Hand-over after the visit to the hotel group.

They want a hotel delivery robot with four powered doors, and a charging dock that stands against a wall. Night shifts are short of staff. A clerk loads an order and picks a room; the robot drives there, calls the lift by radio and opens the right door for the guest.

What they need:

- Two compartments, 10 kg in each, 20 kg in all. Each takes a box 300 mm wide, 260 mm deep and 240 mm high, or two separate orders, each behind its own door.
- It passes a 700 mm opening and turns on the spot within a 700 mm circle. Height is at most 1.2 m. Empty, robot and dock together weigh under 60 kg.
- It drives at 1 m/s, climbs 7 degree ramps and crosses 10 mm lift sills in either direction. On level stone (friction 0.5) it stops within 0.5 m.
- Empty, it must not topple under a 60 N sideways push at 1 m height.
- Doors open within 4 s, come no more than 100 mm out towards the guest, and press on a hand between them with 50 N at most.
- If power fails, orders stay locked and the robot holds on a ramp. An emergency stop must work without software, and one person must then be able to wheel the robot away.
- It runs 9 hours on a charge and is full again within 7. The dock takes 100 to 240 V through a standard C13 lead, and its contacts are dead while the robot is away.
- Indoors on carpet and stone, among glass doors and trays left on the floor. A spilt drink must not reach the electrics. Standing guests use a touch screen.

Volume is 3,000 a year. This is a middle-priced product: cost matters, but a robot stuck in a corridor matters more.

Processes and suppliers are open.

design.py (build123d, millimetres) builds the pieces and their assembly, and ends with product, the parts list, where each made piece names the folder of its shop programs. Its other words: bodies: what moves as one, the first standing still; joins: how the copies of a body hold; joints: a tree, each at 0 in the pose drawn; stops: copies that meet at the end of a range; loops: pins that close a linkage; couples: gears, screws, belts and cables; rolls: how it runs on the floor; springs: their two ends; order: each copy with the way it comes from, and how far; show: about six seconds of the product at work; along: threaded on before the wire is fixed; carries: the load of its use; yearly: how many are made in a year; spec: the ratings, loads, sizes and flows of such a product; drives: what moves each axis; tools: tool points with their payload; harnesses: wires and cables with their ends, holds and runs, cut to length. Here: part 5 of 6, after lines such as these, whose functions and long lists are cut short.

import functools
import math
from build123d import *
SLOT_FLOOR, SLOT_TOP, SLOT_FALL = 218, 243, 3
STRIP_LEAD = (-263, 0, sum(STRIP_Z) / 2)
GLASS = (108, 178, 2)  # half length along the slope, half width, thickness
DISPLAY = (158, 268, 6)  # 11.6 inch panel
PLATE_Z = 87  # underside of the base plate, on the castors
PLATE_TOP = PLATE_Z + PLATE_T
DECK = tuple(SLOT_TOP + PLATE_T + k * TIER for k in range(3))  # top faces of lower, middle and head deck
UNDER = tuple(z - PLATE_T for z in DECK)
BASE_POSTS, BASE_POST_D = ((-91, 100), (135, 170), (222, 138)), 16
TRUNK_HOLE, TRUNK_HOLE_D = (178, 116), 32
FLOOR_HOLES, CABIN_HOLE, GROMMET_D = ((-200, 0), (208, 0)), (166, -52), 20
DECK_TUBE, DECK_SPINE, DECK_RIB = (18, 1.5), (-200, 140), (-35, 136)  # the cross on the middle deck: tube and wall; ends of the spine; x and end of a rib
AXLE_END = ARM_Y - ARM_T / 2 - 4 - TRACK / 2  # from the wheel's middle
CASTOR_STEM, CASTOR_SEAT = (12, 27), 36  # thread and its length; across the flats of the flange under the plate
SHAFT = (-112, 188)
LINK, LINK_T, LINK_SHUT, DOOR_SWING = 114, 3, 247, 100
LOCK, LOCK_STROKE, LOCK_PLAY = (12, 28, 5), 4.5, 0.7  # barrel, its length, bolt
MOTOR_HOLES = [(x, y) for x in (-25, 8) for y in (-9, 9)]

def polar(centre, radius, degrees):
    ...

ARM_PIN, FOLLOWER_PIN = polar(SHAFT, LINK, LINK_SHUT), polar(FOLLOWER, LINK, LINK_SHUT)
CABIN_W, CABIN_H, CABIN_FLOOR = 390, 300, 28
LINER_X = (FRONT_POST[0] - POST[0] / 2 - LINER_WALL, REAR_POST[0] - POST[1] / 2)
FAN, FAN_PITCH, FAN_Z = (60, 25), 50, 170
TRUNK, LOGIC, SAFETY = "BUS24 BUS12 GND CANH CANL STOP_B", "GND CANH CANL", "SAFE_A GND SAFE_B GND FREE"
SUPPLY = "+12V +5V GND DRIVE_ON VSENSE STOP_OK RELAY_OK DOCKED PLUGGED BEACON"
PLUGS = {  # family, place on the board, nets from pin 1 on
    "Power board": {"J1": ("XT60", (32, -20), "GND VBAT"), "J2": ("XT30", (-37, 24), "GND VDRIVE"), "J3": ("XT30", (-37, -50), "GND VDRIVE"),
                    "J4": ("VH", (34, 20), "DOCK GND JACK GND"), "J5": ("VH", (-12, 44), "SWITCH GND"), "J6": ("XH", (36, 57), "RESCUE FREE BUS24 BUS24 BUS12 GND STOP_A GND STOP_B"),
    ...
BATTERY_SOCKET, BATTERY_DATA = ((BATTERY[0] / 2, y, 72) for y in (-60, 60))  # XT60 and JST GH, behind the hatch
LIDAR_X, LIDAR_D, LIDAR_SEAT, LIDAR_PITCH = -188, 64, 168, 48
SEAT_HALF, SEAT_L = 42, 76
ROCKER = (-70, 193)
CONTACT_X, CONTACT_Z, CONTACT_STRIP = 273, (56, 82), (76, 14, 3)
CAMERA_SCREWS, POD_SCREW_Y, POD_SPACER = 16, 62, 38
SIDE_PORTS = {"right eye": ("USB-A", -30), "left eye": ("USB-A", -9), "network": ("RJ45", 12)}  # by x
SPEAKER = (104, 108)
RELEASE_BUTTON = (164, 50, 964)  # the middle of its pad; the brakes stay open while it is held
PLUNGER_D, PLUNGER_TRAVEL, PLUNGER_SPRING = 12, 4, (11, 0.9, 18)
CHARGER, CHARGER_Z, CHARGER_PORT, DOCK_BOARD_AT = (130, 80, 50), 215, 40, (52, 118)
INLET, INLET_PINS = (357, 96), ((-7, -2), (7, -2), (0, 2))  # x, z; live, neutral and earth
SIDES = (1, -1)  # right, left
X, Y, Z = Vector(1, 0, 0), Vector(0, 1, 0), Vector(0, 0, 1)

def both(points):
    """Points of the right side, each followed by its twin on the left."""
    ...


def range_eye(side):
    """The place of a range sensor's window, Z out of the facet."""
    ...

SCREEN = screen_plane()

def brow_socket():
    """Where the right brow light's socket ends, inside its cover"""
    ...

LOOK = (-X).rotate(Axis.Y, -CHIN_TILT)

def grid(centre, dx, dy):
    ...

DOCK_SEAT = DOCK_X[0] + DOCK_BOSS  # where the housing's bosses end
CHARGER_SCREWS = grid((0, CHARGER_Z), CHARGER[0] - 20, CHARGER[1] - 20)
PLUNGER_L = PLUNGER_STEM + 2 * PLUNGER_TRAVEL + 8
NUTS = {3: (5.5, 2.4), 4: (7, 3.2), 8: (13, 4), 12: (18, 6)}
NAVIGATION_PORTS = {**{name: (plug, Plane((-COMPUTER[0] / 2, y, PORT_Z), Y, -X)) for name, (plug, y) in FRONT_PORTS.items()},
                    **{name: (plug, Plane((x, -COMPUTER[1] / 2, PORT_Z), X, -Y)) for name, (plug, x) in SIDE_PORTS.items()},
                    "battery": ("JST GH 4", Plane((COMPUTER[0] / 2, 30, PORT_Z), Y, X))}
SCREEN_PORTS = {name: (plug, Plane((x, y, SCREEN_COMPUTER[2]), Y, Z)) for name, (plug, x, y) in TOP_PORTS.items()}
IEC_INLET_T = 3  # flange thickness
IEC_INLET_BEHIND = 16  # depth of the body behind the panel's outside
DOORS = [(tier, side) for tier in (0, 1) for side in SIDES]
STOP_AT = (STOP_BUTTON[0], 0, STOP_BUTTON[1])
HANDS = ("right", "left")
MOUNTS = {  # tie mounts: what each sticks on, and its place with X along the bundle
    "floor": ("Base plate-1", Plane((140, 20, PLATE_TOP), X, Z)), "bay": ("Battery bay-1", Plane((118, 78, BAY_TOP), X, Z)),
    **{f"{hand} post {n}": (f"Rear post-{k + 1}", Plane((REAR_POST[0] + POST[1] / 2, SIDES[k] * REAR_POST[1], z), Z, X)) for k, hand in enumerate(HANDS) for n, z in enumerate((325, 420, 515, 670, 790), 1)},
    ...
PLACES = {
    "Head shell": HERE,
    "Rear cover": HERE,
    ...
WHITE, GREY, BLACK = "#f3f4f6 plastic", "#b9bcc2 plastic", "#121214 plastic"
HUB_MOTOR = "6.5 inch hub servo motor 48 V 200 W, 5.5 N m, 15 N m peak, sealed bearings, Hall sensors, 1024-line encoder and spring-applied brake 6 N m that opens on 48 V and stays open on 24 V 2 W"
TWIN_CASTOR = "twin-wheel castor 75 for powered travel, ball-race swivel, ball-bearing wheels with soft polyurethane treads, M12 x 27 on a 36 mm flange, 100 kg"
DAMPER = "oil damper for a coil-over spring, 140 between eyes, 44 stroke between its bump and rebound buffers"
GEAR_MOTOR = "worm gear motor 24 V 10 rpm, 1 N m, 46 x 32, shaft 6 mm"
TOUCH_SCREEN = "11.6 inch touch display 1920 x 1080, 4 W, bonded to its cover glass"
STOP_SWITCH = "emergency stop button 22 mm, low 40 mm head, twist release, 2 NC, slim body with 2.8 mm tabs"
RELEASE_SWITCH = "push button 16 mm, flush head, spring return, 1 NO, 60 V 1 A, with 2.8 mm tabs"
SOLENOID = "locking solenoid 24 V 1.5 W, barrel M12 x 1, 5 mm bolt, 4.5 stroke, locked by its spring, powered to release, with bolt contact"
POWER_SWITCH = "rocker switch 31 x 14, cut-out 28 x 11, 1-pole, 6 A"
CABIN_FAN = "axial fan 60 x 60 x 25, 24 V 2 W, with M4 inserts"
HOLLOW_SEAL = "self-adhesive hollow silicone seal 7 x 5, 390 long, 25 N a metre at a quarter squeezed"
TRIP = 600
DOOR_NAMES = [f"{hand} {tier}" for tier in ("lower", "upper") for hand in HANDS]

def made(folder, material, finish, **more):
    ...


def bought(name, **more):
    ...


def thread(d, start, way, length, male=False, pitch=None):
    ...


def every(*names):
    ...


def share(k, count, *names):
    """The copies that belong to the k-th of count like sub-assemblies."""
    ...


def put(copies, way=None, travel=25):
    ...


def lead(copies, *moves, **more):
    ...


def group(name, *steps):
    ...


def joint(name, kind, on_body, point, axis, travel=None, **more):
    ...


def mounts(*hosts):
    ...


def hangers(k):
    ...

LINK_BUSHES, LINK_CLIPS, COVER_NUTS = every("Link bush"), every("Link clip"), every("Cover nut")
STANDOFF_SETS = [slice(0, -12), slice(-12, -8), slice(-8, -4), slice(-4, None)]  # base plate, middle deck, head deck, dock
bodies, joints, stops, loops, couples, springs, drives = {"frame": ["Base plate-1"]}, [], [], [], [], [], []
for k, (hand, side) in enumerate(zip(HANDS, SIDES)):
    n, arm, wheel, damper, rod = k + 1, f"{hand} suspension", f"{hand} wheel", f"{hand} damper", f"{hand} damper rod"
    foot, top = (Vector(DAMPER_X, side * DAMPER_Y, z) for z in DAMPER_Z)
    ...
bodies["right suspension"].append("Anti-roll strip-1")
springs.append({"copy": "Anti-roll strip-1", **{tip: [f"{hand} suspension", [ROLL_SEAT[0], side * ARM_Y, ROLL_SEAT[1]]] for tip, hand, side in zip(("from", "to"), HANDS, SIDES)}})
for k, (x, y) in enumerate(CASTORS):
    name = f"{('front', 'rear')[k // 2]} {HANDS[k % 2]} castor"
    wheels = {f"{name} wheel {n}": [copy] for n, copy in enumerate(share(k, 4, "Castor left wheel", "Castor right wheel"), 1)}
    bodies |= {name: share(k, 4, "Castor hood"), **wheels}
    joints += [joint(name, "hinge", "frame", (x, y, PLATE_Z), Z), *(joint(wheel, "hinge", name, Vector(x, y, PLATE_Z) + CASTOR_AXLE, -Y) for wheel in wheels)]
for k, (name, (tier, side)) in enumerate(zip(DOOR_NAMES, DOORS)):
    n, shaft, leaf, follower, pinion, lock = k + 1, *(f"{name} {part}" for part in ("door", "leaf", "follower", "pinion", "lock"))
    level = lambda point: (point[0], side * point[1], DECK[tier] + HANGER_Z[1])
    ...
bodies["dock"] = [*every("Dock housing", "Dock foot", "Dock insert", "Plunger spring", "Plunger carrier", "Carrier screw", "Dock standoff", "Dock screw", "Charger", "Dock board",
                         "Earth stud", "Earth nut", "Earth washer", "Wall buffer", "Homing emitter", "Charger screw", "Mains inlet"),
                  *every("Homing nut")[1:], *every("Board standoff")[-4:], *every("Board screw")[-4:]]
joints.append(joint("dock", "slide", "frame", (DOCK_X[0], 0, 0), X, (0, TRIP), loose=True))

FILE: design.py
for k, tier in enumerate(("lower", "upper")):
    n, plunger, contact = k + 1, f"{tier} dock contact", Vector(DOCK_SEAT, 0, CONTACT_Z[k])
    bodies |= {f"{tier} divider": [f"{tier.capitalize()} divider-1"], f"{tier} fan": [f"Fan rotor-{n}"], plunger: share(k, 2, "Dock plunger", "Plunger screw")}
    joints += [joint(f"{tier} divider", "slide", "frame", (0, 0, DECK[k] + CABIN_FLOOR), -X, (0, 380), comes_out=True, after={f"{hand} {tier} door": DOOR_SWING for hand in HANDS}),
               joint(f"{tier} fan", "hinge", "frame", (LINER_X[1], 0, DECK[k] + FAN_Z), X), joint(plunger, "slide", "dock", contact, X, (-PLUNGER_TRAVEL, PLUNGER_TRAVEL), after={"dock": TRIP})]
    springs.append({"copy": f"Plunger spring-{n}", "from": ["dock", list(contact)], "to": [plunger, list(contact - X * PLUNGER_SPRING[2])]})

bodies |= {"stop button": ["Stop button head-1"], "brake release": ["Brake release head-1"], "power switch": ["Power switch rocker-1"]}
joints += [joint("stop button", "slide", "frame", STOP_AT, -X, (0, 5), holds_by=["Stop button body-1", "Stop button head-1"]),
           joint("brake release", "slide", "frame", RELEASE_BUTTON, -X, (0, 2), holds_by="hand"),
           joint("power switch", "hinge", "frame", (*ROCKER, SLOT_FLOOR), -Y, (0, 16), holds_by=["Power switch-1", "Power switch rocker-1"])]


def wheel_steps(k):
    n, out = k + 1, Y * SIDES[k]
    return [group(f"damper {n}", put(share(k, 2, "Damper body", "Damper rod", "Bump buffer", "Rebound buffer")), put(f"Damper spring-{n}", -Z, 130), put(f"Spring retainer-{n}", -X, 35)),
            group(f"wheel unit {n}", put(f"Suspension arm-{n}"), put(f"Arm hub-{n}", -out, 40), put(f"Pivot bush-{n}", out), put(f"Pivot bush-{n + 2}", -out),
                  put(share(k, 2, "Hub stator", "Hub rotor", "Tyre"), out, 40), put(f"Axle cap-{n}", -Z), put(every("Cap screw")[k::2], -Z),
                  put(f"@damper {n}", -out, 40), put(f"Damper foot screw-{n}", -out, 30)),
            put(f"@wheel unit {n}", -Z, 240), put(f"Pivot pin-{n}", -out, 70), put(f"Pivot clip-{n}", -X, 20), put(f"Damper top screw-{n}", out, 50), put(f"Damper nut-{n}", -out)]


def block_steps(doors, top):
    way, numbers = Z * (1 - 2 * top), [2 * k + top for k in doors]
    return [put([c for k in numbers for c in share(k, 8, "Bearing block")], way), put([c for k in numbers for c in share(k, 8, "Block screw")], way),
            *(put(share(k, 8, "Bearing outer ring", "Bearing inner ring"), way) for k in numbers)]


def ceiling_steps(tier):
    """What is fitted to the deck above a tier before it goes on the posts."""
    doors, part = (2 * tier, 2 * tier + 1), STANDOFF_SETS[tier + 1]
    return [*(put(share(k, 4, "Door lock", "Door lock bolt"), Z, 40) for k in doors), put(share(tier, 2, "Lock nut"), -Z, 30),
            *(put(f"Deck nut-{k + 1}", -Y * SIDES[k % 2], 8) for k in doors), put(every("Board standoff")[part], -Z),
            *(put(share(k, 4, "Door gearbox", "Door motor", "Door motor tags", "Door motor shaft"), Z) for k in doors), put(share(tier, 2, "Motor screw"), -Z),
            put(share(tier, 2, "End switch"), Z, 30), put(every("Switch nut")[4 * tier:4 * tier + 4], -Z), *block_steps(doors, 1),
            put(share(tier, 2, "Follower post"), -Z), put(share(tier, 2, "Follower screw"), Z),
            put(f"Door board-{tier + 1}", Z), put(every("Board screw")[part], Z)]


def gear_steps(tier):
    """Pinions, guards and followers go on from below, once the deck is on the posts and while the front is still open."""
    steps, doors = [], (2 * tier, 2 * tier + 1)
    for k in doors:
        steps += [group(f"clutch {k + 1}", put(f"Clutch hub-{k + 1}"), put(f"Tolerance ring-{k + 1}", -Z), put(f"Door pinion-{k + 1}", -Z)),
                  lead(f"@clutch {k + 1}", (0, 0, -60), (-250, 0, 0)), put(f"Set screw-{k + 1}", -X, 90)]
    steps += [lead(share(tier, 2, "Gear guard"), (0, 0, -17), (24, 0, 0), (0, 0, -50), (-250, 0, 0)), put(share(tier, 2, "Guard screw"), -Z, 40)]
    for k in doors:
        steps += [group(f"follower {k + 1}", put(f"Door follower-{k + 1}"), put([LINK_BUSHES[3 * k + 2], LINK_BUSHES[12 + k]], Z)),
                  lead(f"@follower {k + 1}", (0, 0, -55), (-250, 0, 0)), put([LINK_CLIPS[3 * k + 2], LINK_CLIPS[12 + k]], -X, 10)]
    return steps


def floor_steps(tier):
    return [*block_steps((2 * tier, 2 * tier + 1), 0), put(share(tier, 2, "Floor buffer", "Trunk grommet"), Z)]


def tier_steps(tier):
    """The liner and the two door shafts of a tier; the hangers are pinned to their arms on the bench."""
    steps = [group(f"cabin {tier + 1}", put(f"{('Lower', 'Upper')[tier]} liner-1"), put(share(tier, 2, "Fan frame", "Fan rotor"), X), put(share(tier, 2, "Fan screw"), -X),
                   put([f"Lamp board-{tier + 1}", *mounts(MOUNTS[f"cabin {tier}"][0])], X), put(share(tier, 2, "Lamp screw"), X), put(share(tier, 2, "Lamp pane", "Sill seal"), -X)),
             put(f"@cabin {tier + 1}", -X, 420), put(share(tier, 2, "Liner screw"), -X)]
    for k in (2 * tier, 2 * tier + 1):
        low, high = share(k, 4, "Door arm")
        steps += [group(f"door shaft {k + 1}", put(f"Door shaft-{k + 1}"), put(low, -Z), put(high, Z, 30), put(LINK_BUSHES[3 * k:3 * k + 2], Z), put(f"Door sector-{k + 1}", Z),
                        put(hangers(k), Z, 50), put(share(k, 4, "Link pin"), Z), put(LINK_CLIPS[3 * k:3 * k + 2], -X, 10)),
                  lead(f"@door shaft {k + 1}", (0, 0, 5), (-250, 0, 0))]
    return steps


def opened(*doors):
    """How far the pieces of these leaves move as they open."""
    x, y, _ = Vector(polar(SHAFT, LINK, LINK_SHUT - DOOR_SWING)) - Vector(ARM_PIN)
    return {copy: [x, y * SIDES[k % 2], 0] for k in doors for copy in bodies[f"{DOOR_NAMES[k]} leaf"]}


def door_steps(k):
    """A leaf is screwed to its hangers from behind. The screws come in past the other leaf, and are driven with the links swung open, which brings their heads out beside the body."""
    name, screws, beside = DOOR_NAMES[k].capitalize(), share(k, 4, "Hanger screw"), {"aside": opened(k - 1)} if k % 2 else {}
    return [group(f"door {k + 1}", put(f"{name} door-1"), put(f"{name} panel-1", X, 120), put(share(k, 4, "Panel screw"), X)), put(f"@door {k + 1}", -X, 250),
            *(lead(three, (10, 0, 0), (0, 0, 10 * up), (60, 0, 60 * up), (0, -160 * SIDES[k % 2], 0), (-250, 0, 0), **beside) for three, up in ((screws[:3], 1), (screws[3:], -1)))]


order = [
    put("Base plate-1"), put(COVER_NUTS[:12], Z), put(COVER_NUTS[12:16], -Z), put(COVER_NUTS[16:22], -X),
    put(every("Plate nut")[4:] + every("Board standoff")[STANDOFF_SETS[0]] + every("Corner lamp"), -Z), put(every("Grommet")[:2], Z), put(every("Plate nut")[:4] + mounts("Base plate-1"), Z),
    put(every("Front doubler", "Rear doubler"), Z, 30), put(every("Base post"), Z), put(every("Doubler screw"), -Z),
    *(put(share(k, 4, "Castor stem", "Castor hood", "Castor left wheel", "Castor right wheel"), -Z, 35) for k in range(4)), put(every("Castor nut"), Z),
    put(every("Pivot bracket"), -Z), put(every("Bracket screw")[:4], -Z), put(every("Damper tower"), Z), put(every("Bracket screw")[4:], Z),
    put(mounts("Damper tower-1"), -Y), put(mounts("Damper tower-2"), Y), *wheel_steps(0), *wheel_steps(1), put("Anti-roll strip-1", -Z), put(every("Anti-roll screw"), -Z),
    group("contacts", put("Contact block-1"), put(every("Charging strip", "Charging socket", "Homing receiver"), X), put(every("Strip screw"), X), put([*every("Strip nut")[:4], "Switch nut-9", "Homing nut-1"], -X)),
    put("@contacts", X), put(every("Back screw")[10:], X), put(every("Power board", "Drive board", "Control board"), Z), put(every("Board screw")[STANDOFF_SETS[0]], Z), put(every("Strip nut")[4:], -X),
    put("Battery tray-1", Z), put(every("Foot screw")[:2], Z), group("bay", put("Battery bay-1"), put(every("Bay nut"), -Z, 110), put("Foam pad-1", -Z, 110), put(mounts("Battery bay-1")[0], Z), put(mounts("Battery bay-1")[1:], -Y)), put("@bay", Z, 110), put(every("Bay screw"), Z),
    put("Navigation computer-1", Z), put(every("Computer screw"), Z),
    group("lidar", put("Lidar seat-1"), put("Lidar-1", Z), put(every("Lidar screw"), -Z)), put("@lidar", Z, 160), put(every("Foot screw")[2:6], Z),
    group("nose", put("Base cover-1"), put(every("Sensor sleeve"), -X), put(every("Ultrasonic sensor"), X, 140), put(every("Sonar screw"), X),
          *(put(f"Range sensor-{k + 1}", range_eye(side).z_axis.direction) for k, side in enumerate(SIDES))),
    put("@nose", -X, 180), put(every("Nose screw"), X, 110),
    group("lower deck", put("Lower deck-1"), put(COVER_NUTS[22:26], -X), *floor_steps(0), put(every("Front post", "Rear post"), Z), put(every("Frame screw")[:4], -Z),
          group("lining", put("Slot lining-1"), put(every("Power switch", "Power switch rocker"), Z), put(mounts("Slot lining-1"), -Z)), put("@lining", -Z), put(every("Lining screw"), -Z)),
    put("@lower deck", Z, 60), put(every("Base post screw"), Z), *tier_steps(0),
    group("middle deck", put("Middle deck-1"), put("Deck spine-1", Z), put(every("Deck rib"), Z), put(COVER_NUTS[26:], -X),
          put("Grommet-3", Z), put(mounts("Middle deck-1"), Z), *ceiling_steps(0), *floor_steps(1)), put("@middle deck", Z, 400),
    put("Front deck screw-1", Y), put("Front deck screw-2", -Y), put(every("Rear deck screw"), X), put(mounts(*every("Rear post")), X), *gear_steps(0), *tier_steps(1),
    group("head deck", put("Head deck-1"), *ceiling_steps(1), put(every("Screen computer", "Speaker") + mounts("Head deck-1"), Z), put(every("Unit screw"), Z), put("Edge trim-1", X, 40)), put("@head deck", Z, 60),
    put("Front deck screw-3", Y), put("Front deck screw-4", -Y), put(every("Frame screw")[4:], Z), *gear_steps(1),
    lead("Band-1", (0, 0, 1), (-200, 0, 0)), put(every("Band screw"), Z), *(lead(copy, (-1, 0, 0), (0, 0, 60), (-200, 0, 0)) for copy in every("Lower sill", "Upper sill")),
    *(lead(every(name), (0, 0, 100), (-250, 0, 0)) for name in ("Sill screw", "Sill plug")),
    group("pod", put("Camera bracket-1"), *(step for k, look in enumerate((LOOK, -X)) for step in (put(f"Stereo camera-{k + 1}", look), put(share(k, 2, "Camera screw"), -look))),
          put(every("Pod spacer"), -X), put("Camera pod-1", -X, 70), put("Pod window-1", LOOK), put("Nose window-1", -X), put(every("Pod screw"), X, 55)),
    put("@pod", -X, 60), put(every("Foot screw")[6:], Z),
    *(step for k, hand in enumerate(("Right", "Left")) for step in (put(every(f"{hand} lower cover", f"{hand} upper cover"), Y * SIDES[k], 130), put(every("Side screw")[k::2], -Y * SIDES[k], 15))),
    put(every("Lug screw"), -X, 16), put(every("Floor lug screw"), -Z), put("Right brow light-1", Y, 80), put("Left brow light-1", -Y, 80),
    group("head", put("Head shell-1"), put(every("Screen glass", "Display"), SCREEN.z_dir), put("Crown camera-1", Z, 30), put(every("Antenna"), -SCREEN.z_dir),
          group("display bracket", put("Display bracket-1"), put(every("Head nut")[:2], Z), put(every("Head nut")[2:], -X)),
          put("@display bracket", -SCREEN.z_dir, 80), put(every("Display screw"), -SCREEN.z_dir)),
    put("@head", Z, 160), lead(every("Head screw")[:2], (0, 0, -80), (-200, 0, 0)), put(every("Head screw")[2:], X),
    lead(every("Lower ceiling", "Upper ceiling"), (0, 0, -80), (-250, 0, 0)), lead(every("Ceiling screw"), (0, 0, -100), (-250, 0, 0)),
    *(lead(every(f"{hand} lower cheek", f"{hand} upper cheek"), (0, -42 * side, 0), (-250, 0, 0)) for hand, side in zip(("Right", "Left"), SIDES)),
    put(every("Cheek screw"), -X, 16), put(every("Lower door seal", "Upper door seal"), -X, 80),
    *(step for k in range(4) for step in door_steps(k)),
    group("bumper", put("Front skirt-1"), put(every("Right lamp lens", "Left lamp lens"), Z), put("Contact strip-1", -X, 130)),
    put("@bumper", -Z, 110), put("Rear skirt-1", -Z, 110), put(every("Skirt screw"), -Z, 70),
    put("Battery-1", X, 200), group("battery lid", put("Battery lid-1"), put("Foam pad-2", -X)), put("@battery lid", X, 40), put(every("Lid screw"), X),
    group("back", put("Rear cover-1"), put(every("Stop button body", "Stop button head"), X, 55), put(every("Brake release body", "Brake release head"), X, 35),
          put(every("Stop button nut", "Brake release nut"), -X, 55)),
    put("@back", X, 160), put("Battery hatch-1", X, 40), put(every("Back screw")[:10], X, 45),
    lead(every("Lower divider", "Upper divider"), (-450, 0, 0), aside=opened(0, 1, 2, 3)),
    group("dock", put("Dock housing-1"), group("carrier", put("Plunger carrier-1"), put(every("Homing emitter"), -X), put(every("Homing nut")[1:], X)),
          put(every("Dock insert", "Dock plunger"), X, 110), put(every("Plunger spring"), X, 80), put("@carrier", X, 60),
          put(every("Carrier screw", "Plunger screw", "Dock standoff"), X, 70),
          group("dock back", put("Dock foot-1"), put([*every("Board standoff")[-4:], *every("Earth stud", "Wall buffer")], X), put(["Charger-1", "Dock board-1", "Earth nut-1"], -X), put(every("Charger screw"), X),
                put(every("Board screw")[-4:], -X), put("Mains inlet-1", -Y), *(put(copy, -X) for n in (1, 2) for copy in (f"Earth washer-{n}", f"Earth nut-{n + 1}"))),
          put("@dock back", X, 100), put(every("Dock screw"), X)),
    put("@dock", X, 60)]


# ---------------------------------------------------------------- wiring
FREE_LENGTHS = {  # of each harness, from hold to hold in the order of its runs
    "Floor lead": [125, 75, 90, 100, 90, 100],
    "Screen supply": [140],
    "Display cable": [95],
    "Crown cable": [190],
    "Charger lead": [55],
    "Plunger lead": [90, 75],
    "Antenna lead 1": [210],
    "Antenna lead 2": [210],
    "Antenna lead 3": [185],
    "right drive supply": [90],
    "right drive bus": [40],
    "right nose lead": [70, 100, 75],
    "left drive supply": [75],
    "left drive bus": [70],
    "left nose lead": [70, 100, 75],
    "Battery lead": [160, 85, 100],
    "lower cabin lead": [135, 70, 90],
    "upper cabin lead": [145, 70, 90],
    "Battery data lead": [60],
    "Computer supply": [140],
    "Serial lead": [295],
    "Lidar cable": [280],
    "Door stop lead": [120],
    "Mains cord": [110],
    "Mains lead": [30, 80, 30, 30, 55, 65],
    "right wheel lead": [125, 105, 155, 100],
    "left wheel lead": [125, 105, 105, 125],
    "Charging lead": [120, 105, 60, 60, 100, 110, 115],
    "Switch lead": [185, 55, 70],
    "Control supply": [135, 75],
    "Power trunk": [90, 150, 85, 135, 185, 100, 100, 180, 125, 170, 95, 205, 110, 155, 115],
    "Data trunk": [165, 155, 160, 100, 100, 180, 125, 170, 110, 230, 185, 310],
    "Brow lead": [160, 110, 145, 110],
    "Homing lead": [120, 120],
    "right stop lead": [120],
    "right speaker lead": [75, 105],
    "left stop lead": [135],
    "left speaker lead": [75, 105],
    "right lower door lead": [85, 130, 65, 85, 110, 75, 90, 40],
    "left lower door lead": [85, 130, 65, 85, 110, 75, 90, 40],
    "right upper door lead": [145, 65, 110, 85, 45, 65, 50],
    "left upper door lead": [145, 65, 110, 85, 45, 65, 50],
}


def header(copy, ref, **more):
    return {"board": copy, "ref": ref, **more}


def end(copy, by, point, out, row=None, **more):
    """The end of a lead on a bought unit, given in that unit's own coordinates."""
    name, _, number = copy.rpartition("-")
    place = PLACES[name][int(number) - 1]
    way = lambda v: list((place * Pos(v)).position - place.position)
    return {"on": copy, "by": by, "at": list((place * Pos(point)).position), "out": way(out), **({"row": way(row)} if row else {}), **more}


def port(computer_name, name, **more):
    plug, plane = (SCREEN_PORTS if computer_name == "Screen" else NAVIGATION_PORTS)[name]
    return end(f"{computer_name} computer-1", plug, plane.origin, plane.z_dir, plane.x_dir, **more)


def tie(name, bundle):
    plane = MOUNTS[name][1]
    return {"tie": every("Tie mount")[list(MOUNTS).index(name)], "at": list(plane.origin + plane.z_dir * (5.2 + bundle / 2)), "along": list(plane.x_dir)}


def post_tape(side, z, out, bundle):
    """Cloth tape round the bundle and a front base post, on the side of it that looks along out."""
    x, y = BASE_POSTS[0]
    return {"by": "tape", "on": f"Base post-{SIDES.index(side) + 1}", "at": list(Vector(x, side * y, z) + out * ((BASE_POST_D + bundle) / 2 + 0.2)), "along": list(out.cross(Z))}


def wires(a, b, nets, size, amps, first=(1, 1)):
    """Single wires from pin to pin, in the order of nets; a dash leaves a pin out."""
    usual = {"GND": "black", "+5V": "orange", "+12V": "yellow", "+24V": "red", "BUS12": "yellow", "PC12": "yellow", "BUS24": "red", "VBAT": "red", "VDRIVE": "red", "CANH": "white", "CANL": "green"}
    others = ("brown", "blue", "grey", "violet", "white", "green", "pink", "blue")
    return [[net, f"{a}.{first[0] + k}", f"{b}.{first[1] + k}", f"{size} {usual.get(net, others[(first[0] + k) % 8])}", amps] for k, net in enumerate(nets.split()) if net != "-"]


def cable(kind, d, a="a", b="b", amps=0.1):
    return {"kind": kind, "d": d, "from": a, "to": b, "amps": amps}


def harness(name, after, ends, conductors, runs=(("a", "b"),), holds=None, cover=None):
    """Each run names its ends and holds in turn, with the fitter's points between them."""
    lengths, laid = iter(FREE_LENGTHS.get(name, ())), []
    for run in runs:
        via = []
        for stop in run[:-1]:
            via += [stop, next(lengths, 0)] if isinstance(stop, str) else [list(stop)]
        laid.append({"via": [*via, run[-1]], **({"cover": cover} if cover else {})})
    return {"name": name, "after": after, "ends": ends if isinstance(ends, dict) else dict(zip("ab", ends)), "holds": holds or {}, "runs": laid,
            "wires": [c for c in conductors if isinstance(c, list)], "cables": [c for c in conductors if isinstance(c, dict)]}


# Rails: 48 V from the battery, 15 A fuse. Through the contactor to both drive boards, 4.4 A each (12 A peak in the phases), with a brake chopper; through a 4 A fuse
# and a soft switch to the converters: 24 V 1.5 A (doors, locks, fans, lamps, end switches), 12 V 3.2 A (computers, brow and corner lamps), 5 V 0.5 A (logic).
# Branch fuses: 3 A for each trunk rail and the computer, 1.5 A for the door motors, 1 A for 5 V and each tier's 24 V, 0.5 A for each brake and lamp circuit.
# Charging: 54.6 V 3 A from the dock, through its 5 A fuse and relay, then a diode and a 4 A fuse on the power board; the robot stays on meanwhile.
# Hub motors: phases, brake, Hall sensors and encoder to their drive board by "wheel lead". Door motors, locks, bolt contacts and end switches: bridges
# and inputs of the tier's door board by "door lead". Fans and lamps: its switches by "cabin lead". Sonars, range sensors, contact strip: control
# board by "nose lead" and "Floor lead"; the homing receiver by "Charging lead" and "Control supply". Lidar and cameras: USB. Battery: RS-485.
# The stop button has two contacts, by "Power trunk", and either stops the wheels alone, at once and without a program. STOP_A holds the contactor; STOP_B holds the
# transistor behind it and feeds the door motors; both gate each drive board's bridge and brake, by "stop lead". The drive boards compare them, and stay off if they differ.
# The brake release has its own 1 A fuse at the battery, ahead of the power switch and the contactor, and feeds both brakes by "Power trunk" and "stop lead".
# Both tiers have the same door board; the lower one's J5 and J7 stay empty.
POWER, CONTROL, BOARDS_IN = "Power board-1", "Control board-1", "Board screw-1"
STRIP_RINGS = {name: end(copy, "ring M3", (0, 0, NUTS[3][1]), way, Z) for name, copy, way in (("minus", "Strip nut-1", -Y), ("plus", "Strip nut-3", -Y))}
STOP_CONTACTS = [end("Stop button body-1", "spade 2.8", (0, y, -45), -Z, X, pitch=8) for y in (-4, 4)]
harnesses = [
    harness("Battery lead", "Battery-1", (header(POWER, "J1", after=BOARDS_IN), end("Battery-1", "XT60", BATTERY_SOCKET, X, Z, exit=list(-Y))), wires("a", "b", "GND VBAT", "AWG14 silicone", 11),
            [("a", (62, -60, 165), (76, -104, 170), "1", "2", (238, -108, 176), "b")], {str(n): tie(f"battery {n}", 7) for n in (1, 2)}),
    harness("Battery data lead", "Battery-1", (port("Navigation", "battery"), end("Battery-1", "JST GH 4", BATTERY_DATA, X, Y)), wires("a", "b", "A B GND", "AWG28", 0.02), cover="twisted"),
    harness("Charging lead", BOARDS_IN, {"a": header(POWER, "J4", fitted_in_place=True), **STRIP_RINGS, "jack": end("Charging socket-1", "solder", (0, 0, -14), -Z, Y, pitch=4),
                                         "b": header(POWER, "J9"), "eye": end("Homing receiver-1", "lead", (0, 0, -14), -Z)},
            [["DOCK", "a.1", "plus.1", "AWG20 red", 3], ["GND", "a.2", "minus.1", "AWG20 black", 3], *wires("a", "jack", "JACK GND", "AWG20", 3, (3, 1)), *wires("b", "eye", "+5V GND BEACON", "AWG26", 0.01)],
            [("a", (76, 20, 135), (83, 20, 104), "floor", (*FLOOR_HOLES[1], PLATE_Z), "fork", "plus"), ("fork", "minus"), ("fork", (244, -50, 52), "jack"),
             ("b", (78, 36, 125), (85, 30, 102), "floor"), ("fork", (246, 16, 68), (244, 42, 66), (240, 66, 66), "eye")],
            {"floor": tie("floor", 4.8), "fork": {"at": [226, 0, 68], "along": list(X)}}),
    harness("Switch lead", "@lower deck", (header(POWER, "J5", keyed="red housing"), end("Power switch-1", "spade 4.8", (0, 0, -18), -Z, X, pitch=10)), wires("a", "b", "SWITCH GND", "AWG20", 0.01),
            [("a", (-20, 52, 190), "post", "tie", (-72, 178, 180), "b")], {"post": post_tape(1, 200, X, 3.5), "tie": tie("switch", 3.5)}),
    harness("Computer supply", "Navigation computer-1", (header(POWER, "J7"), port("Navigation", "power")), wires("a", "b", "PC12 GND", "AWG20", 1.7)),
    harness("Control supply", BOARDS_IN, (header(POWER, "J8", keyed="blue housing"), header(CONTROL, "J1", keyed="blue housing")), wires("a", "b", SUPPLY, "AWG24", 0.5),
            [("a", "post", "b")], {"post": post_tape(-1, 145, Y, 5.3)}),
    harness("Serial lead", "Navigation computer-1", (header(CONTROL, "J5"), port("Navigation", "serial")), wires("a", "b", "TX RX GND", "AWG26", 0.01), [("a", (-40, -20, 190), "b")], cover="twisted"),
    harness("Lidar cable", "@lidar", (end("Lidar-1", "lead", (30, 16, 22), X), port("Navigation", "lidar")), [cable("USB cable", 3.5, amps=0.5)]),

    harness("Floor lead", BOARDS_IN, {"a": header(CONTROL, "J8"), "strip": end("Contact strip-1", "JST ZH 2", STRIP_LEAD, X, Y),
                                      **{hand: end(f"Corner lamp-{k + 1}", "lead", (0, -15 * SIDES[k], -2.5), -Y * SIDES[k]) for k, hand in enumerate(HANDS)}},
            [*wires("a", "strip", "BUMP GND", "AWG26", 0.01), *wires("a", "right", "+12V BLUE", "AWG26", 0.03, (3, 1)), *wires("a", "left", "+12V BLUE", "AWG26", 0.03, (5, 1))],
            [("a", (-170, 0, 128), (*FLOOR_HOLES[0], PLATE_TOP), "fork", "strip"), *(("fork", f"{hand} tape", hand) for hand in HANDS)],
            {"fork": {"at": [*FLOOR_HOLES[0], 76], "along": list(Z)},
             **{f"{hand} tape": {"by": "tape", "on": "Base plate-1", "at": [-214, side * 75, PLATE_Z - 1.2], "along": list(Y)} for hand, side in zip(HANDS, SIDES)}}),
    harness("Power trunk", "@head deck", {"power": header(POWER, "J6"), "bus": header(CONTROL, "J4"), "in": header("Door board-1", "J1"), "out": header("Door board-1", "J6", keyed="same nets as J1"),
                                          "top": header("Door board-2", "J1"), "stop": STOP_CONTACTS[0], "release": end("Brake release body-1", "spade 2.8", (0, 0, -24), -Z, X, pitch=8)},
            [*wires("power", "in", "BUS24 BUS12 GND - - STOP_B", "AWG22", 1.5, (4, 1)), *wires("bus", "in", "CANH CANL", "AWG26", 0.05, (1, 4)), *wires("out", "top", TRUNK, "AWG22", 1.2),
             *wires("power", "stop", "BUS24", "AWG22", 0.03, (3, 1)), *wires("power", "stop", "STOP_A", "AWG22", 0.03, (7, 2)), *wires("power", "release", "RESCUE FREE", "AWG22", 0.35)],
            [("bus", "post", "tower", "bay"), ("power", "bay", (*TRUNK_HOLE, DECK[0]), "1", "2", "3", (*TRUNK_HOLE, DECK[1]), "4", "5", (150, 58, UNDER[2] - 6), "neck", (84, 54, 950), "top"),
             ("3", (TRUNK_HOLE[0] + 6, TRUNK_HOLE[1] - 4, DECK[1]), (205, 70, 630), "in"), ("out", "4"), ("neck", (68, 56, 950), (72, 20, 968), "stop"),
             ("neck", (78, 62, 940), (88, 54, 964), "release")],
            {"post": post_tape(1, 170, -Y, 2.5), "neck": tie("right neck", 6.6), "tower": tie("bus", 2.5), "bay": tie("bay", 6.6), **{str(n): tie(f"right post {n}", 6.6) for n in range(1, 6)}}, "tape"),
    harness("Door stop lead", "@head deck", (header("Door board-2", "J7"), STOP_CONTACTS[1]), wires("a", "b", "ARMED STOP_B", "AWG22", 0.6), [("a", (100, 30, 975), (80, 14, 980), "b")], cover="tape"),
    harness("Data trunk", "@pod", {**{name: port("Navigation", name, keyed="any USB socket") for name in SIDE_PORTS}, "screen": port("Screen", "network"),
                                   **{hand: end(f"Stereo camera-{k + 1}", "JST GH 4", (0, 0, 0), -Z, X, keyed="by length") for k, hand in enumerate(HANDS)}},
            [cable("Cat6 slim patch cable", 3.8, "network", "screen"), *(cable("USB cable", 3.5, f"{hand} eye", hand, 0.3) for hand in HANDS)],
            [*((name, (TRUNK_HOLE[0] + 6 * k, -TRUNK_HOLE[1], DECK[0]), "1") for k, name in enumerate(SIDE_PORTS, -1)),
             ("1", "2", "3", (TRUNK_HOLE[0], -TRUNK_HOLE[1], DECK[1]), "4", "5", (150, -58, UNDER[2] - 6), "neck", "head", (-110, -54, 938), (-160, -30, 936), "left"), ("neck", (35, -50, 992), "screen"),
             ("head", (-60, -58, 942), (-84, 0, 946), (-106, 50, 940), (-174, 28, 940), "right")],
            {"head": tie("head", 6), "neck": tie("left neck", 7.6), **{str(n): tie(f"left post {n}", 7.6) for n in range(1, 6)}}),
    harness("Screen supply", "@head deck", (header("Door board-2", "J6", keyed="same nets as J1"), port("Screen", "power")),
            [*wires("a", "b", "BUS12", "AWG22", 1.2, (2, 1)), *wires("a", "b", "GND CANH CANL", "AWG22", 1.2, (3, 2))], [("a", (30, 50, 962), "b")], cover="twisted"),
    harness("Display cable", "@head", (end("Display-1", "lead", (0, 0, -GLASS[2] - DISPLAY[2]), -Z), port("Screen", "display")), [cable("LVDS and touch cable", 4, amps=0.4)]),
    harness("Crown cable", "@head", (end("Crown camera-1", "lead", (0, 0, -21), -Z), port("Screen", "crown")), [cable("USB cable", 2.6, amps=0.2)], [("a", (32, 48, 995), "b")]),
    harness("Brow lead", "Left brow light-1", {"a": header("Door board-2", "J5"), **{hand: end(f"{hand.capitalize()} brow light-1", "JST SH 2", point, -Y * side, X, keyed="same nets")
                                                                                    for hand, side, point in zip(HANDS, SIDES, both([tuple(brow_socket())]))}},
            [wire for hand in HANDS for wire in wires("a", hand, "+12V BROW", "AWG28", 0.09)], [("a", (96, side * 40, 982), f"{hand} tape", hand) for hand, side in zip(HANDS, SIDES)],
            {f"{hand} tape": {"by": "tape", "on": f"Speaker-{k + 1}", "at": [SPEAKER[0] - 4, SIDES[k] * (SPEAKER[1] - 10), DECK[2] + 31.1], "along": list(Y)} for k, hand in enumerate(HANDS)}),
    harness("Mains cord", "@dock", (end("Mains inlet-1", "C13", (0, 0, IEC_INLET_T), Z, X, exit=list(-Z)), {"by": "open", "body": "dock", "at": [INLET[0], -185, 6], "out": list(Y)}),  # down, and along the wall
            [cable("mains cord 3x0.75", 6, amps=1.9)]),
    harness("Mains lead", "Mains inlet-1", {**{name: end("Mains inlet-1", "spade 6.3", (x, y, -IEC_INLET_BEHIND - 1), -Z, X) for name, (x, y) in zip("LNE", INLET_PINS)},
                                            "b": end("Charger-1", "JST VH 5", (-CHARGER_PORT, CHARGER[1] / 2, CHARGER[2] / 2), Y, X),
                                            **{name: end(f"Earth nut-{n}", "ring M4", (0, 0, NUTS[4][1]), way, Z) for name, n, way in (("stud", 1, -X), ("case", 2, Y))}},
            [["L", "L.1", "b.1", "0.75 mm2 brown 600 V", 1.9], ["N", "N.1", "b.3", "0.75 mm2 blue 600 V", 1.9],
             *(["PE", a, b, "0.75 mm2 green-yellow 600 V"] for a, b in (("E.1", "stud.1"), ("case.1", "b.5")))],
            [("L", "fork", "b"), ("N", "fork"), ("E", "fork"), ("fork", "stud"), ("fork", "case")], {"fork": {"at": [INLET[0], -55, INLET[1]], "along": list(Y)}}),
    harness("Charger lead", "Mains inlet-1", (header("Dock board-1", "J1", keyed="red housing"), end("Charger-1", "JST VH 2", (CHARGER_PORT, CHARGER[1] / 2, CHARGER[2] / 2), Y, X)),
            wires("a", "b", "CHARGER GND", "AWG20", 3)),
    harness("Plunger lead", "Plunger screw-1", {"a": header("Dock board-1", "J2"), **{str(n): end(f"Dock plunger-{n}", "ring M3", (0, 0, PLUNGER_L), -Y, Z) for n in (1, 2)}},
            [["DOCK", "a.1", "2.1", "AWG20 silicone red", 3], ["RETURN", "a.2", "1.1", "AWG20 silicone black", 3]], [("a", "1"), ("a", "2")]),
    harness("Homing lead", "Plunger screw-1", {"a": header("Dock board-1", "J3"), **{str(n): end(f"Homing emitter-{n}", "lead", (0, 0, -14), -Z) for n in (1, 2)}},
            [*wires("a", "1", "+5V BEAM_R", "AWG26", 0.03), *wires("a", "2", "+5V BEAM_L", "AWG26", 0.03, (3, 1))], [("a", "1"), ("a", "2")]),
    *(harness(f"Antenna lead {n}", "@head", (end(f"Antenna-{n}", "lead", (20 if n == 3 else -20, 0, -0.8), X if n == 3 else -X), port("Screen", f"antenna {n}", exit=list(-X))),
              [cable("coax", 1.13, amps=0.01)], [("a", *way, "b")]) for n, way in ((1, [(-98, 150, 974)]), (2, [(-98, -150, 974)]), (3, [])))]

for k, (hand, side) in enumerate(zip(HANDS, SIDES)):
    driver, near = f"Drive board-{k + 1}", lambda x, y, z: (x, side * y, z)
    harnesses += [
        harness(f"{hand} drive supply", BOARDS_IN, (header(POWER, f"J{k + 2}", keyed="same nets"), header(driver, "J1", keyed="same nets")), wires("a", "b", "GND VDRIVE", "AWG16 silicone", 4.4)),
        harness(f"{hand} stop lead", BOARDS_IN, (header(POWER, f"J{k + 10}", keyed="same nets"), header(driver, "J6", keyed="same nets")), wires("a", "b", "SAFE_A - SAFE_B - FREE", "AWG26", 0.17),
                [("a", near(-40, 66, 140), "b")], cover="twisted"),
        harness(f"{hand} drive bus", BOARDS_IN, (header(CONTROL, f"J{k + 2}", keyed="same nets"), header(driver, "J4", keyed="same nets")), wires("a", "b", LOGIC, "AWG26", 0.1), cover="twisted"),
        harness(f"{hand} wheel lead", BOARDS_IN, {"m": end(f"Hub stator-{k + 1}", "lead", (0, 0, AXLE_END), -Z), "a": header(driver, "J2", keyed="by length"), "b": header(driver, "J3", keyed="by length"),
                                                  "c": header(driver, "J5", keyed="red housing")},
                [*wires("m", "a", "U V W", "AWG18 silicone", 4.4), *wires("m", "b", PLUGS["Drive board"]["J3"][2], "AWG26 flex", 0.05, (4, 1)), *wires("m", "c", "VBRAKE BRAKE", "AWG26 flex", 0.17, (11, 1))],
                [("m", near(-6, 108, 100), "tie", "a"), ("tie", "b"), ("tie", "c")], {"tie": tie(f"{hand} wheel", 6)}),
        harness(f"{hand} nose lead", "@nose", {"a": header(CONTROL, f"J{k + 6}", keyed="by length"), "sonar": end(f"Ultrasonic sensor-{k + 1}", "JST PH 4", (9, 0, 0), X, Y),
                                               "range": end(f"Range sensor-{k + 1}", "lead", (0, -1.5, -10), -Z)},
                [*wires("a", "sonar", PLUGS["Control board"][f"J{k + 6}"][2], "AWG26", 0.02)[:4], *wires("a", "range", f"+5V RANGE_{hand[0].upper()} GND", "AWG26", 0.02, (5, 1))],
                [("a", "tape", "sonar"), ("tape", "range")], {"tape": {"by": "tape", "on": "Lidar seat-1", "at": list(near(-170, SEAT_HALF + 3.8, 145)), "along": list(X)}}),
        harness(f"{hand} speaker lead", "@head deck", (end(f"Speaker-{k + 1}", "lead", (-11, 0, 22), -X), port("Screen", f"{hand} speaker", keyed="by length")), wires("a", "b", "SOUND+ SOUND-", "AWG24", 0.8),
                [("a", "tape", "b")], {"tape": {"by": "tape", "on": "Head deck-1", "at": list(near(48, 72, DECK[2] + 1.6)), "along": list(X)}}, "twisted")]

for k, (name, (tier, side)) in enumerate(zip(DOOR_NAMES, DOORS)):
    hand, letter = HANDS[k % 2], "RL"[k % 2]
    switches = {role: end(f"End switch-{4 * tier + 2 * n + k % 2 + 1}", "lead", (4, 0, 26), X) for n, role in enumerate(("shut", "open"))}
    tape = lambda host, x, y, z: {"by": "tape", "on": host, "at": [x, side * y, DECK[tier + 1] + z], "along": list(X)}
    holds = ({"2": tie(f"{hand} switches 1", 3.9), "3": tape("Head deck-1", -122, 92, 1.6)} if tier else
             {"0": tie(f"{hand} board", 4.6), "2": tape(f"Deck rib-{k + 1}", DECK_RIB[0], 98, DECK_TUBE[0] + 2.2), "3": tape("Middle deck-1", -116, 112, 1.6)})
    harnesses.append(harness(f"{name} door lead", f"Door board-{tier + 1}", {"a": header(f"Door board-{tier + 1}", f"J{k % 2 + 2}", keyed=f"{('red', 'white')[k % 2]} housing"), **switches,
                                                                             "m": end(f"Door motor tags-{k + 1}", "solder", (-70, 0, -12.5), -X, Y, pitch=16),
                                                                             "lock": end(f"Door lock-{k + 1}", "lead", (LOCK[0] / 2, 0, LOCK[1] - 3), X)},
                             [*wires("a", "m", f"MA_{letter} MB_{letter}", "AWG24", 0.3), *wires("a", "shut", f"+24V GND SHUT_{letter}", "AWG26", 0.01, (3, 1)),
                              *wires("a", "open", f"+24V GND OPEN_{letter}", "AWG26", 0.01, (6, 1)), *wires("a", "lock", f"+24V LOCK_{letter} BOLT_{letter} GND", "AWG26", 0.07, (9, 1))],
                             [("a", *([] if tier else ["0"]), "1", "m"), ("1", "2", "shut"), ("2", "open"), ("2", "3", "lock")], {"1": tie(f"{hand} motor {tier}", 4.6), **holds}, "ties"))

for tier, (name, way) in enumerate((("lower", (*CABIN_HOLE, DECK[1])), ("upper", (146, -28, DECK[2])))):
    harnesses.append(harness(f"{name} cabin lead", ("@middle deck", "@head deck")[tier],
                             {"a": header(f"Door board-{tier + 1}", "J4", keyed="blue housing"), "lamp": header(f"Lamp board-{tier + 1}", "J1"), "fan": end(f"Fan frame-{tier + 1}", "lead", (-18, FAN[0] / 2, FAN[1] - 3), Y)},
                             [*wires("a", "fan", "+24V FAN", "AWG26", 0.08), *wires("a", "lamp", "+24V WHITE UV", "AWG26", 0.1, (3, 1))], [("a", way, "1", "lamp"), ("1", "fan")], {"1": tie(f"cabin {tier}", 2.8)}))


product = {
    "name": "Hotel delivery robot with charging dock",
    "yearly": 3000,
    "pieces": {
        "Head shell": made("head_shell", "ABS", WHITE),
        "Rear cover": made("rear_cover", "ABS", WHITE),
        "Battery hatch": made("battery_hatch", "ABS", WHITE),
        "Right lower cover": made("right_lower_cover", "ABS", WHITE),
        "Left lower cover": made("left_lower_cover", "ABS", WHITE),
        "Right upper cover": made("right_upper_cover", "ABS", WHITE),
        "Left upper cover": made("left_upper_cover", "ABS", WHITE),
        "Right lower door": made("right_lower_door", "ABS", WHITE),
        "Left lower door": made("left_lower_door", "ABS", WHITE),
        "Right upper door": made("right_upper_door", "ABS", WHITE),
        "Left upper door": made("left_upper_door", "ABS", WHITE),
        "Base cover": made("base_cover", "PC-ABS", WHITE),
        "Slot lining": made("slot_lining", "ABS", GREY),
        "Band": made("band", "ABS", BLACK),
        "Front skirt": made("front_skirt", "ABS", BLACK),
        "Rear skirt": made("rear_skirt", "ABS", BLACK),
        "Camera pod": made("camera_pod", "PC", BLACK),
        "Pod window": made("pod_window", "acrylic", "#23202a plastic"),
        "Nose window": made("nose_window", "acrylic", BLACK),
        "Right lamp lens": made("right_lamp_lens", "PC", "#1c2a86 plastic"),
        "Right lower panel": made("right_lower_panel", "ABS", GREY),
        "Right upper panel": made("right_upper_panel", "ABS", GREY),
        "Left lamp lens": made("left_lamp_lens", "PC", "#1c2a86 plastic"),
        "Left lower panel": made("left_lower_panel", "ABS", GREY),
        "Left upper panel": made("left_upper_panel", "ABS", GREY),
        "Lower liner": made("lower_liner", "ABS", GREY),
        "Lower sill": made("lower_sill", "ABS", GREY),
        "Lower ceiling": made("lower_ceiling", "ABS", GREY),
        "Right lower cheek": made("right_lower_cheek", "aluminium 5052-H32", "light grey paint"),
        "Left lower cheek": made("left_lower_cheek", "aluminium 5052-H32", "light grey paint"),
        "Lower divider": made("lower_divider", "ABS", GREY),
        "Lower foot hanger": made("lower_foot_hanger", "structural steel S355", "zinc steel"),
        "Lower top hanger": made("lower_top_hanger", "structural steel S355", "zinc steel"),
        "Upper liner": made("upper_liner", "ABS", GREY),
        "Upper sill": made("upper_sill", "ABS", GREY),
        "Upper ceiling": made("upper_ceiling", "ABS", GREY),
        "Right upper cheek": made("right_upper_cheek", "aluminium 5052-H32", "light grey paint"),
        "Left upper cheek": made("left_upper_cheek", "aluminium 5052-H32", "light grey paint"),
        "Sill seal": made("sill_seal", "rubber", "grey rubber"),
        "Upper divider": made("upper_divider", "ABS", GREY),
        "Upper foot hanger": made("upper_foot_hanger", "structural steel S355", "zinc steel"),
        "Upper top hanger": made("upper_top_hanger", "structural steel S355", "zinc steel"),
        "Base plate": made("base_plate", "structural steel S355", "zinc steel"),
        "Front doubler": made("front_doubler", "structural steel S355", "zinc steel"),
        "Rear doubler": made("rear_doubler", "structural steel S355", "zinc steel"),
        "Lower deck": made("lower_deck", "structural steel S355", "light grey paint"),
        "Middle deck": made("middle_deck", "aluminium 5052-H32", "aluminium"),
        "Deck spine": made("deck_spine", "aluminium 6063-T6", "aluminium"),
        "Deck rib": made("deck_rib", "aluminium 6063-T6", "aluminium"),
        "Head deck": made("head_deck", "aluminium 5052-H32", "aluminium"),
        "Front post": made("front_post", "aluminium 6063-T6", "aluminium"),
        "Rear post": made("rear_post", "aluminium 6063-T6", "aluminium"),
        "Base post": made("base_post", "aluminium 6061-T6", "aluminium"),
        "Battery tray": made("battery_tray", "steel DC01", "zinc steel"),
        "Battery bay": made("battery_bay", "steel DC01", "zinc steel"),
        "Battery lid": made("battery_lid", "structural steel S355", "zinc steel"),
        "Foam pad": made("foam_pad", "foam", "black foam"),
        "Lidar seat": made("lidar_seat", "steel DC01", "zinc steel"),
        "Camera bracket": made("camera_bracket", "aluminium 5052-H32", "aluminium"),
        "Display bracket": made("display_bracket", "aluminium 5052-H32", "aluminium"),
        "Suspension arm": made("suspension_arm", "mild steel S235", "black paint"),
        "Arm hub": made("arm_hub", "mild steel S235", "black paint"),
        "Axle cap": made("axle_cap", "structural steel S355", "zinc steel"),
        "Pivot pin": made("pivot_pin", "stainless steel 303", "stainless steel"),
        "Pivot bracket": made("pivot_bracket", "mild steel S235", "zinc steel"),
        "Damper tower": made("damper_tower", "structural steel S355", "zinc steel"),
        "Damper spring": made("damper_spring", "spring steel", "red paint"),
        "Anti-roll strip": made("anti_roll_strip", "spring steel", "black paint"),
        "Door shaft": made("door_shaft", "structural steel S355", "zinc steel"),
        "Bearing block": made("bearing_block", "PA6-GF30", BLACK),
        "Door arm": made("door_arm", "structural steel S355", "zinc steel"),
        "Door follower": made("door_follower", "steel DC01", "zinc steel"),
        "Link pin": made("link_pin", "cold-heading steel C10C", "zinc steel"),
        "Follower post": made("follower_post", "free-cutting steel 11SMnPb30", "zinc steel"),
        "Door sector": made("door_sector", "sintered steel", "blackened steel"),
        "Door pinion": made("door_pinion", "sintered steel", "blackened steel"),
        "Clutch hub": made("clutch_hub", "sintered steel", "blackened steel"),
        "Gear guard": made("gear_guard", "PA6-GF30", BLACK),
        "Contact block": made("contact_block", "PA6-GF30 V0", BLACK),
        "Charging strip": made("charging_strip", "copper", "nickel"),
        "Dock housing": made("dock_housing", "ABS V0", WHITE),
        "Dock foot": made("dock_foot", "steel DC01", "white paint"),
        "Dock plunger": made("dock_plunger", "brass C360", "nickel"),
        "Plunger spring": made("plunger_spring", "stainless spring steel 301", "stainless steel"),
        "Plunger carrier": made("plunger_carrier", "acetal (POM)", BLACK),
        "Power board": made("power_board", "FR4", "green"),
        "Drive board": made("drive_board", "FR4", "green"),
        "Control board": made("control_board", "FR4", "green"),
        "Door board": made("door_board", "FR4", "green"),
        "Lamp board": made("lamp_board", "FR4", "green"),
        "Dock board": made("dock_board", "FR4", "green"),
        "Hub stator": bought(HUB_MOTOR, material="steel", finish="steel", grams=2200),
        "Hub rotor": bought(HUB_MOTOR, material="aluminium", finish="aluminium", grams=1000),
        "Tyre": bought(HUB_MOTOR, material="polyurethane", finish="black rubber", grams=450),
        "Castor stem": bought(TWIN_CASTOR, material="steel", finish="zinc steel", grams=88, threads=[thread(CASTOR_STEM[0], (0, 0, 0), Z, CASTOR_STEM[1], male=True)]),
        "Castor hood": bought(TWIN_CASTOR, material="aluminium", finish="black paint", grams=90),
        "Castor left wheel": bought(TWIN_CASTOR, material="polyurethane", finish="dark grey rubber", grams=85),
        "Castor right wheel": bought(TWIN_CASTOR, material="polyurethane", finish="dark grey rubber", grams=85),
        "Damper body": bought(DAMPER, material="aluminium", finish="black paint", grams=75),
        "Damper rod": bought(DAMPER, material="steel", finish="chrome", grams=50),
        "Bump buffer": bought(DAMPER, material="polyurethane", finish="yellow rubber", grams=3),
        "Rebound buffer": bought(DAMPER, material="polyurethane", finish="yellow rubber", grams=0.5),
        "Spring retainer": bought("slotted spring retainer 28 x 8 for the damper", material="aluminium", finish="aluminium", grams=5),
        "Door motor": bought(GEAR_MOTOR, material="nickel steel", finish="nickel", grams=52),
        "Door motor tags": bought(GEAR_MOTOR, material="brass", finish="brass", grams=0.2),
        "Door gearbox": bought(GEAR_MOTOR, material="zinc alloy", finish="zinc alloy", grams=95, threads=[thread(3, (x, y, 0), -Z, 5) for x, y in MOTOR_HOLES]),
        "Door motor shaft": bought(GEAR_MOTOR, material="steel", finish="steel", grams=9),
        "End switch": bought("inductive proximity switch M8 x 1, 2 mm, NPN, 24 V, with side lead", material="brass", finish="nickel", grams=12, threads=[thread(8, (0, 0, 0), Z, 28, male=True, pitch=1)]),
        "Door lock": bought(SOLENOID, material="steel", finish="nickel", grams=22, threads=[thread(12, (0, 0, 0), Z, LOCK[1], male=True, pitch=1)]),
        "Door lock bolt": bought(SOLENOID, material="steel", finish="steel", grams=4),
        "Tolerance ring": bought("tolerance ring 14 x 16 x 7, torque limiter, slips at 0.75 N m", material="spring steel", finish="steel", grams=0.7),
        "Set screw": bought("ISO4026 M3x5"),
        "Lock nut": bought("ISO4035 M12x1"),
        "Battery": bought("lithium-ion battery pack 48 V 12 Ah with BMS protection and thermistor, XT60 socket and RS-485 data socket", material="ABS", finish="blue plastic", grams=4500),
        "Navigation computer": bought("fanless navigation computer 12 V 15 W", material="aluminium", finish="dark grey paint", grams=600),
        "Screen computer": bought("screen computer 12 V 8 W with audio amplifier, Wi-Fi, 4G and lift radio", material="aluminium", finish="dark grey paint", grams=220),
        "Lidar": bought("2D time-of-flight lidar, 25 m, 5 V 2.5 W, USB", material="PC", finish="black plastic", grams=220, threads=[thread(3, (x, y, 0), Z, 7) for x, y in grid((0, 0), LIDAR_PITCH, LIDAR_PITCH)]),
        "Stereo camera": bought("stereo depth camera module, 90 x 65 degrees, 5 V 1.5 W, USB on JST GH", material="aluminium", finish="black paint", grams=30, threads=[thread(3, (side * CAMERA_SCREWS, 0, 0), Z, 7) for side in SIDES]),
        "Crown camera": bought("upward infrared camera 18 mm with flanged window 44 x 26, 5 V 1 W, USB", material="PC", finish="black plastic", grams=18),
        "Ultrasonic sensor": bought("ultrasonic range sensor, two 12 mm transducers, 5 V 0.1 W", material="aluminium", finish="grey paint", grams=16),
        "Sensor sleeve": bought("silicone sleeve 12 x 15 x 8", material="silicone", finish="light grey rubber", grams=0.6),
        "Range sensor": bought("infrared range sensor with adhesive window, 5 V 0.1 W", material="PC", finish="black plastic", grams=3),
        "Contact strip": bought("self-adhesive safety contact strip 16 x 4, 660 long", material="rubber EPDM", finish="black rubber", grams=50),
        "Right brow light": bought("self-adhesive silicone LED strip 8 x 3, 12 V 1 W, right", material="silicone", finish="#9fb0d8 plastic", grams=5),
        "Left brow light": bought("self-adhesive silicone LED strip 8 x 3, 12 V 1 W, left", material="silicone", finish="#9fb0d8 plastic", grams=5),
        "Corner lamp": bought("self-adhesive blue LED module 12 V 0.3 W", material="PC", finish="white plastic", grams=3),
        "Screen glass": bought(TOUCH_SCREEN, material="glass", finish="#0c0d14 plastic", grams=360),
        "Display": bought(TOUCH_SCREEN, material="steel", finish="steel", grams=380),
        "Antenna": bought("self-adhesive flexible antenna 40 x 12 with U.FL lead", material="PET", finish="black plastic", grams=1),
        "Speaker": bought("boxed speaker 4 ohm 3 W with foam gasket", material="ABS", finish="black plastic", grams=35),
        "Stop button body": bought(STOP_SWITCH, material="PA6", finish="yellow plastic", grams=40, threads=[thread(22, (0, 0, 0), -Z, 16, male=True)]),
        "Stop button head": bought(STOP_SWITCH, material="PA6", finish="red plastic", grams=15),
        "Stop button nut": bought("panel nut M22 x 1.5", material="PA6", finish="black plastic", grams=2, threads=[thread(22, (0, 0, 0), Z, 6)]),
        "Brake release body": bought(RELEASE_SWITCH, material="PA6", finish="black plastic", grams=8, threads=[thread(16, (0, 0, 0), -Z, 12, male=True)]),
        "Brake release head": bought(RELEASE_SWITCH, material="PA6", finish="light grey plastic", grams=1),
        "Brake release nut": bought("panel nut M16 x 1", material="PA6", finish="black plastic", grams=0.5, threads=[thread(16, (0, 0, 0), Z, 4)]),
        "Power switch": bought(POWER_SWITCH, material="PA6", finish="black plastic", grams=6),
        "Power switch rocker": bought(POWER_SWITCH, material="PA6", finish="black plastic", grams=1),
        "Fan frame": bought(CABIN_FAN, material="PBT", finish="black plastic", grams=42, threads=[thread(4, (x, y, 0), Z, FAN[1]) for x, y in grid((0, 0), FAN_PITCH, FAN_PITCH)]),
        "Fan rotor": bought(CABIN_FAN, material="PBT", finish="black plastic", grams=18),
        "Lamp pane": bought("quartz glass pane 33 x 24 x 1", material="glass", finish="clear", grams=1.8),
        "Lower door seal": bought(HOLLOW_SEAL, material="silicone", finish="grey rubber", grams=7),
        "Upper door seal": bought(HOLLOW_SEAL, material="silicone", finish="grey rubber", grams=7),
        "Charging socket": bought("DC panel socket 5.5 x 2.5, 60 V 5 A, M8 x 1", material="brass", finish="nickel", grams=5, threads=[thread(8, (0, 0, 0), -Z, 10, male=True, pitch=1)]),
        "Homing receiver": bought("infrared receiver 38 kHz, 5 V, open collector, barrel M8 x 1, with lead", material="brass", finish="black plastic", grams=5, threads=[thread(8, (0, 0, 0), -Z, 10, male=True, pitch=1)]),
        "Homing emitter": bought("infrared emitter 940 nm, 5 V 0.15 W, barrel M8 x 1, with lead", material="brass", finish="black plastic", grams=5, threads=[thread(8, (0, 0, 0), -Z, 10, male=True, pitch=1)]),
        "Charger": bought("enclosed lithium charger 100-240 V to 54.6 V 3 A with fuse, case earthed through its plug", material="aluminium", finish="aluminium", grams=650, threads=[thread(3, (y, z - CHARGER_Z, 0), Z, 6) for y, z in CHARGER_SCREWS]),
        "Mains inlet": bought("IEC appliance inlet C14, 10 A, snap-in, 2 mm panel", material="PA6", finish="black plastic", grams=11),
        "Castor nut": bought("ISO7040 M12"),
        "Cover nut": bought("CLINCH M4"),
        "Bay nut": bought("CLINCH M3"),
        "Plate nut": bought("CLINCH M5"),
        "Bracket screw": bought("ISO7380 M5x10"),
        "Pivot bush": bought("flanged plain bush 10 x 12 x 10, flange 18, plastic", material="acetal (POM)", finish="grey plastic", grams=0.7),
        "Pivot clip": bought("DIN6799 8"),
        "Cap screw": bought("ISO4762 M6x25"),
        "Anti-roll screw": bought("ISO7380 M6x14"),
        "Damper foot screw": bought("shoulder screw 8 x 12, M6, ISO 7379, 12.9", material="steel", finish="blackened steel", grams=13, threads=[thread(6, (0, 0, 0), -Z, 11, male=True)]),
        "Damper top screw": bought("shoulder screw 10 x 30, M8, ISO 7379, 12.9", material="steel", finish="blackened steel", grams=34, threads=[thread(8, (0, 0, 0), -Z, 13, male=True)]),
        "Damper nut": bought("ISO7040 M8"),
        "Base post screw": bought("ISO7380 M6x16"),
        "Doubler screw": bought("ISO7380 M6x20"),
        "Frame screw": bought("ISO7380 M6x14"),
        "Deck nut": bought("CLINCH M5"),
        "Front deck screw": bought("ISO7380 M5x20"),
        "Rear deck screw": bought("ISO7380 M5x16"),
        "Board standoff": bought("STANDOFF M3x10"),
        "Board screw": bought("ISO7045 M3x6"),
        "Foot screw": bought("ISO7045 M3x5"),
        "Bay screw": bought("ISO7045 M4x8"),
        "Computer screw": bought("ISO7045 M3x6"),
        "Unit screw": bought("ISO7045 M3x5"),
        "Lidar screw": bought("ISO7045 M3x8"),
        "Lining screw": bought("ISO7045 M3x6"),
        "Trunk grommet": bought("rubber grommet for a 32 mm hole, 3 mm panel", material="rubber", finish="black rubber", grams=4, flexible=True),
        "Grommet": bought("rubber grommet for a 20 mm hole, 20 x 15, 3 mm panel", material="rubber", finish="black rubber", grams=2.2, flexible=True),
        "Floor buffer": bought("rubber buffer 20 x 27 with M3 stud", material="rubber", finish="black rubber", grams=14, threads=[thread(3, (0, 0, 0), -Z, 3, male=True)]),
        "Edge trim": bought("self-adhesive edge trim for 3 mm sheet, 128 long", material="PVC", finish="black plastic", grams=2),
        "Tie mount": bought("self-adhesive cable tie mount 16 x 16", material="PA6", finish="white plastic", grams=0.6),
        "Guard screw": bought("ISO7045 M3x6"),
        "Motor screw": bought("ISO10642 M3x6"),
        "Switch nut": bought("ISO4035 M8x1"),
        "Homing nut": bought("ISO4035 M8x1"),
        "Follower screw": bought("ISO7045 M4x10"),
        "Bearing outer ring": bought("BEARING 686"),
        "Bearing inner ring": bought("BEARING 686"),
        "Block screw": bought("ISO7045 M3x6"),
        "Link bush": bought("flanged plain bush 5 x 7 x 4, flange 11, acetal", material="acetal (POM)", finish="white plastic", grams=0.2),
        "Link clip": bought("DIN6799 4"),
        "Hanger screw": bought("TAPPING 3.5x9.5"),
        "Panel screw": bought("TAPPING 2.9x9.5"),
        "Liner screw": bought("ISO7045 M4x10"),
        "Fan screw": bought("ISO7045 M4x12"),
        "Lamp screw": bought("TAPPING 2.9x9.5"),
        "Sill screw": bought("ISO7045 M3x6"),
        "Sill plug": bought("silicone blanking plug for an 11 mm hole, flat head 15", material="silicone", finish="light grey rubber", grams=0.8),
        "Band screw": bought("ISO7045 M3x6"),
        "Lug screw": bought("ISO7045 M4x14"),
        "Cheek screw": bought("ISO7045 M4x12"),
        "Ceiling screw": bought("ISO7045 M3x6"),
        "Floor lug screw": bought("ISO7045 M4x8"),
        "Side screw": bought("TAPPING 4.2x13"),
        "Nose screw": bought("TAPPING 4.2x13"),
        "Sonar screw": bought("TAPPING 2.9x9.5"),
        "Back screw": bought("ISO7045 M4x8"),
        "Skirt screw": bought("ISO7045 M4x8"),
        "Camera screw": bought("ISO7045 M3x8"),
        "Pod spacer": bought("spacer sleeve 12 x 3.7 x 38", material="aluminium", finish="aluminium", grams=10),
        "Pod screw": bought("TAPPING 3.5x50"),
        "Display screw": bought("TAPPING 3.5x13"),
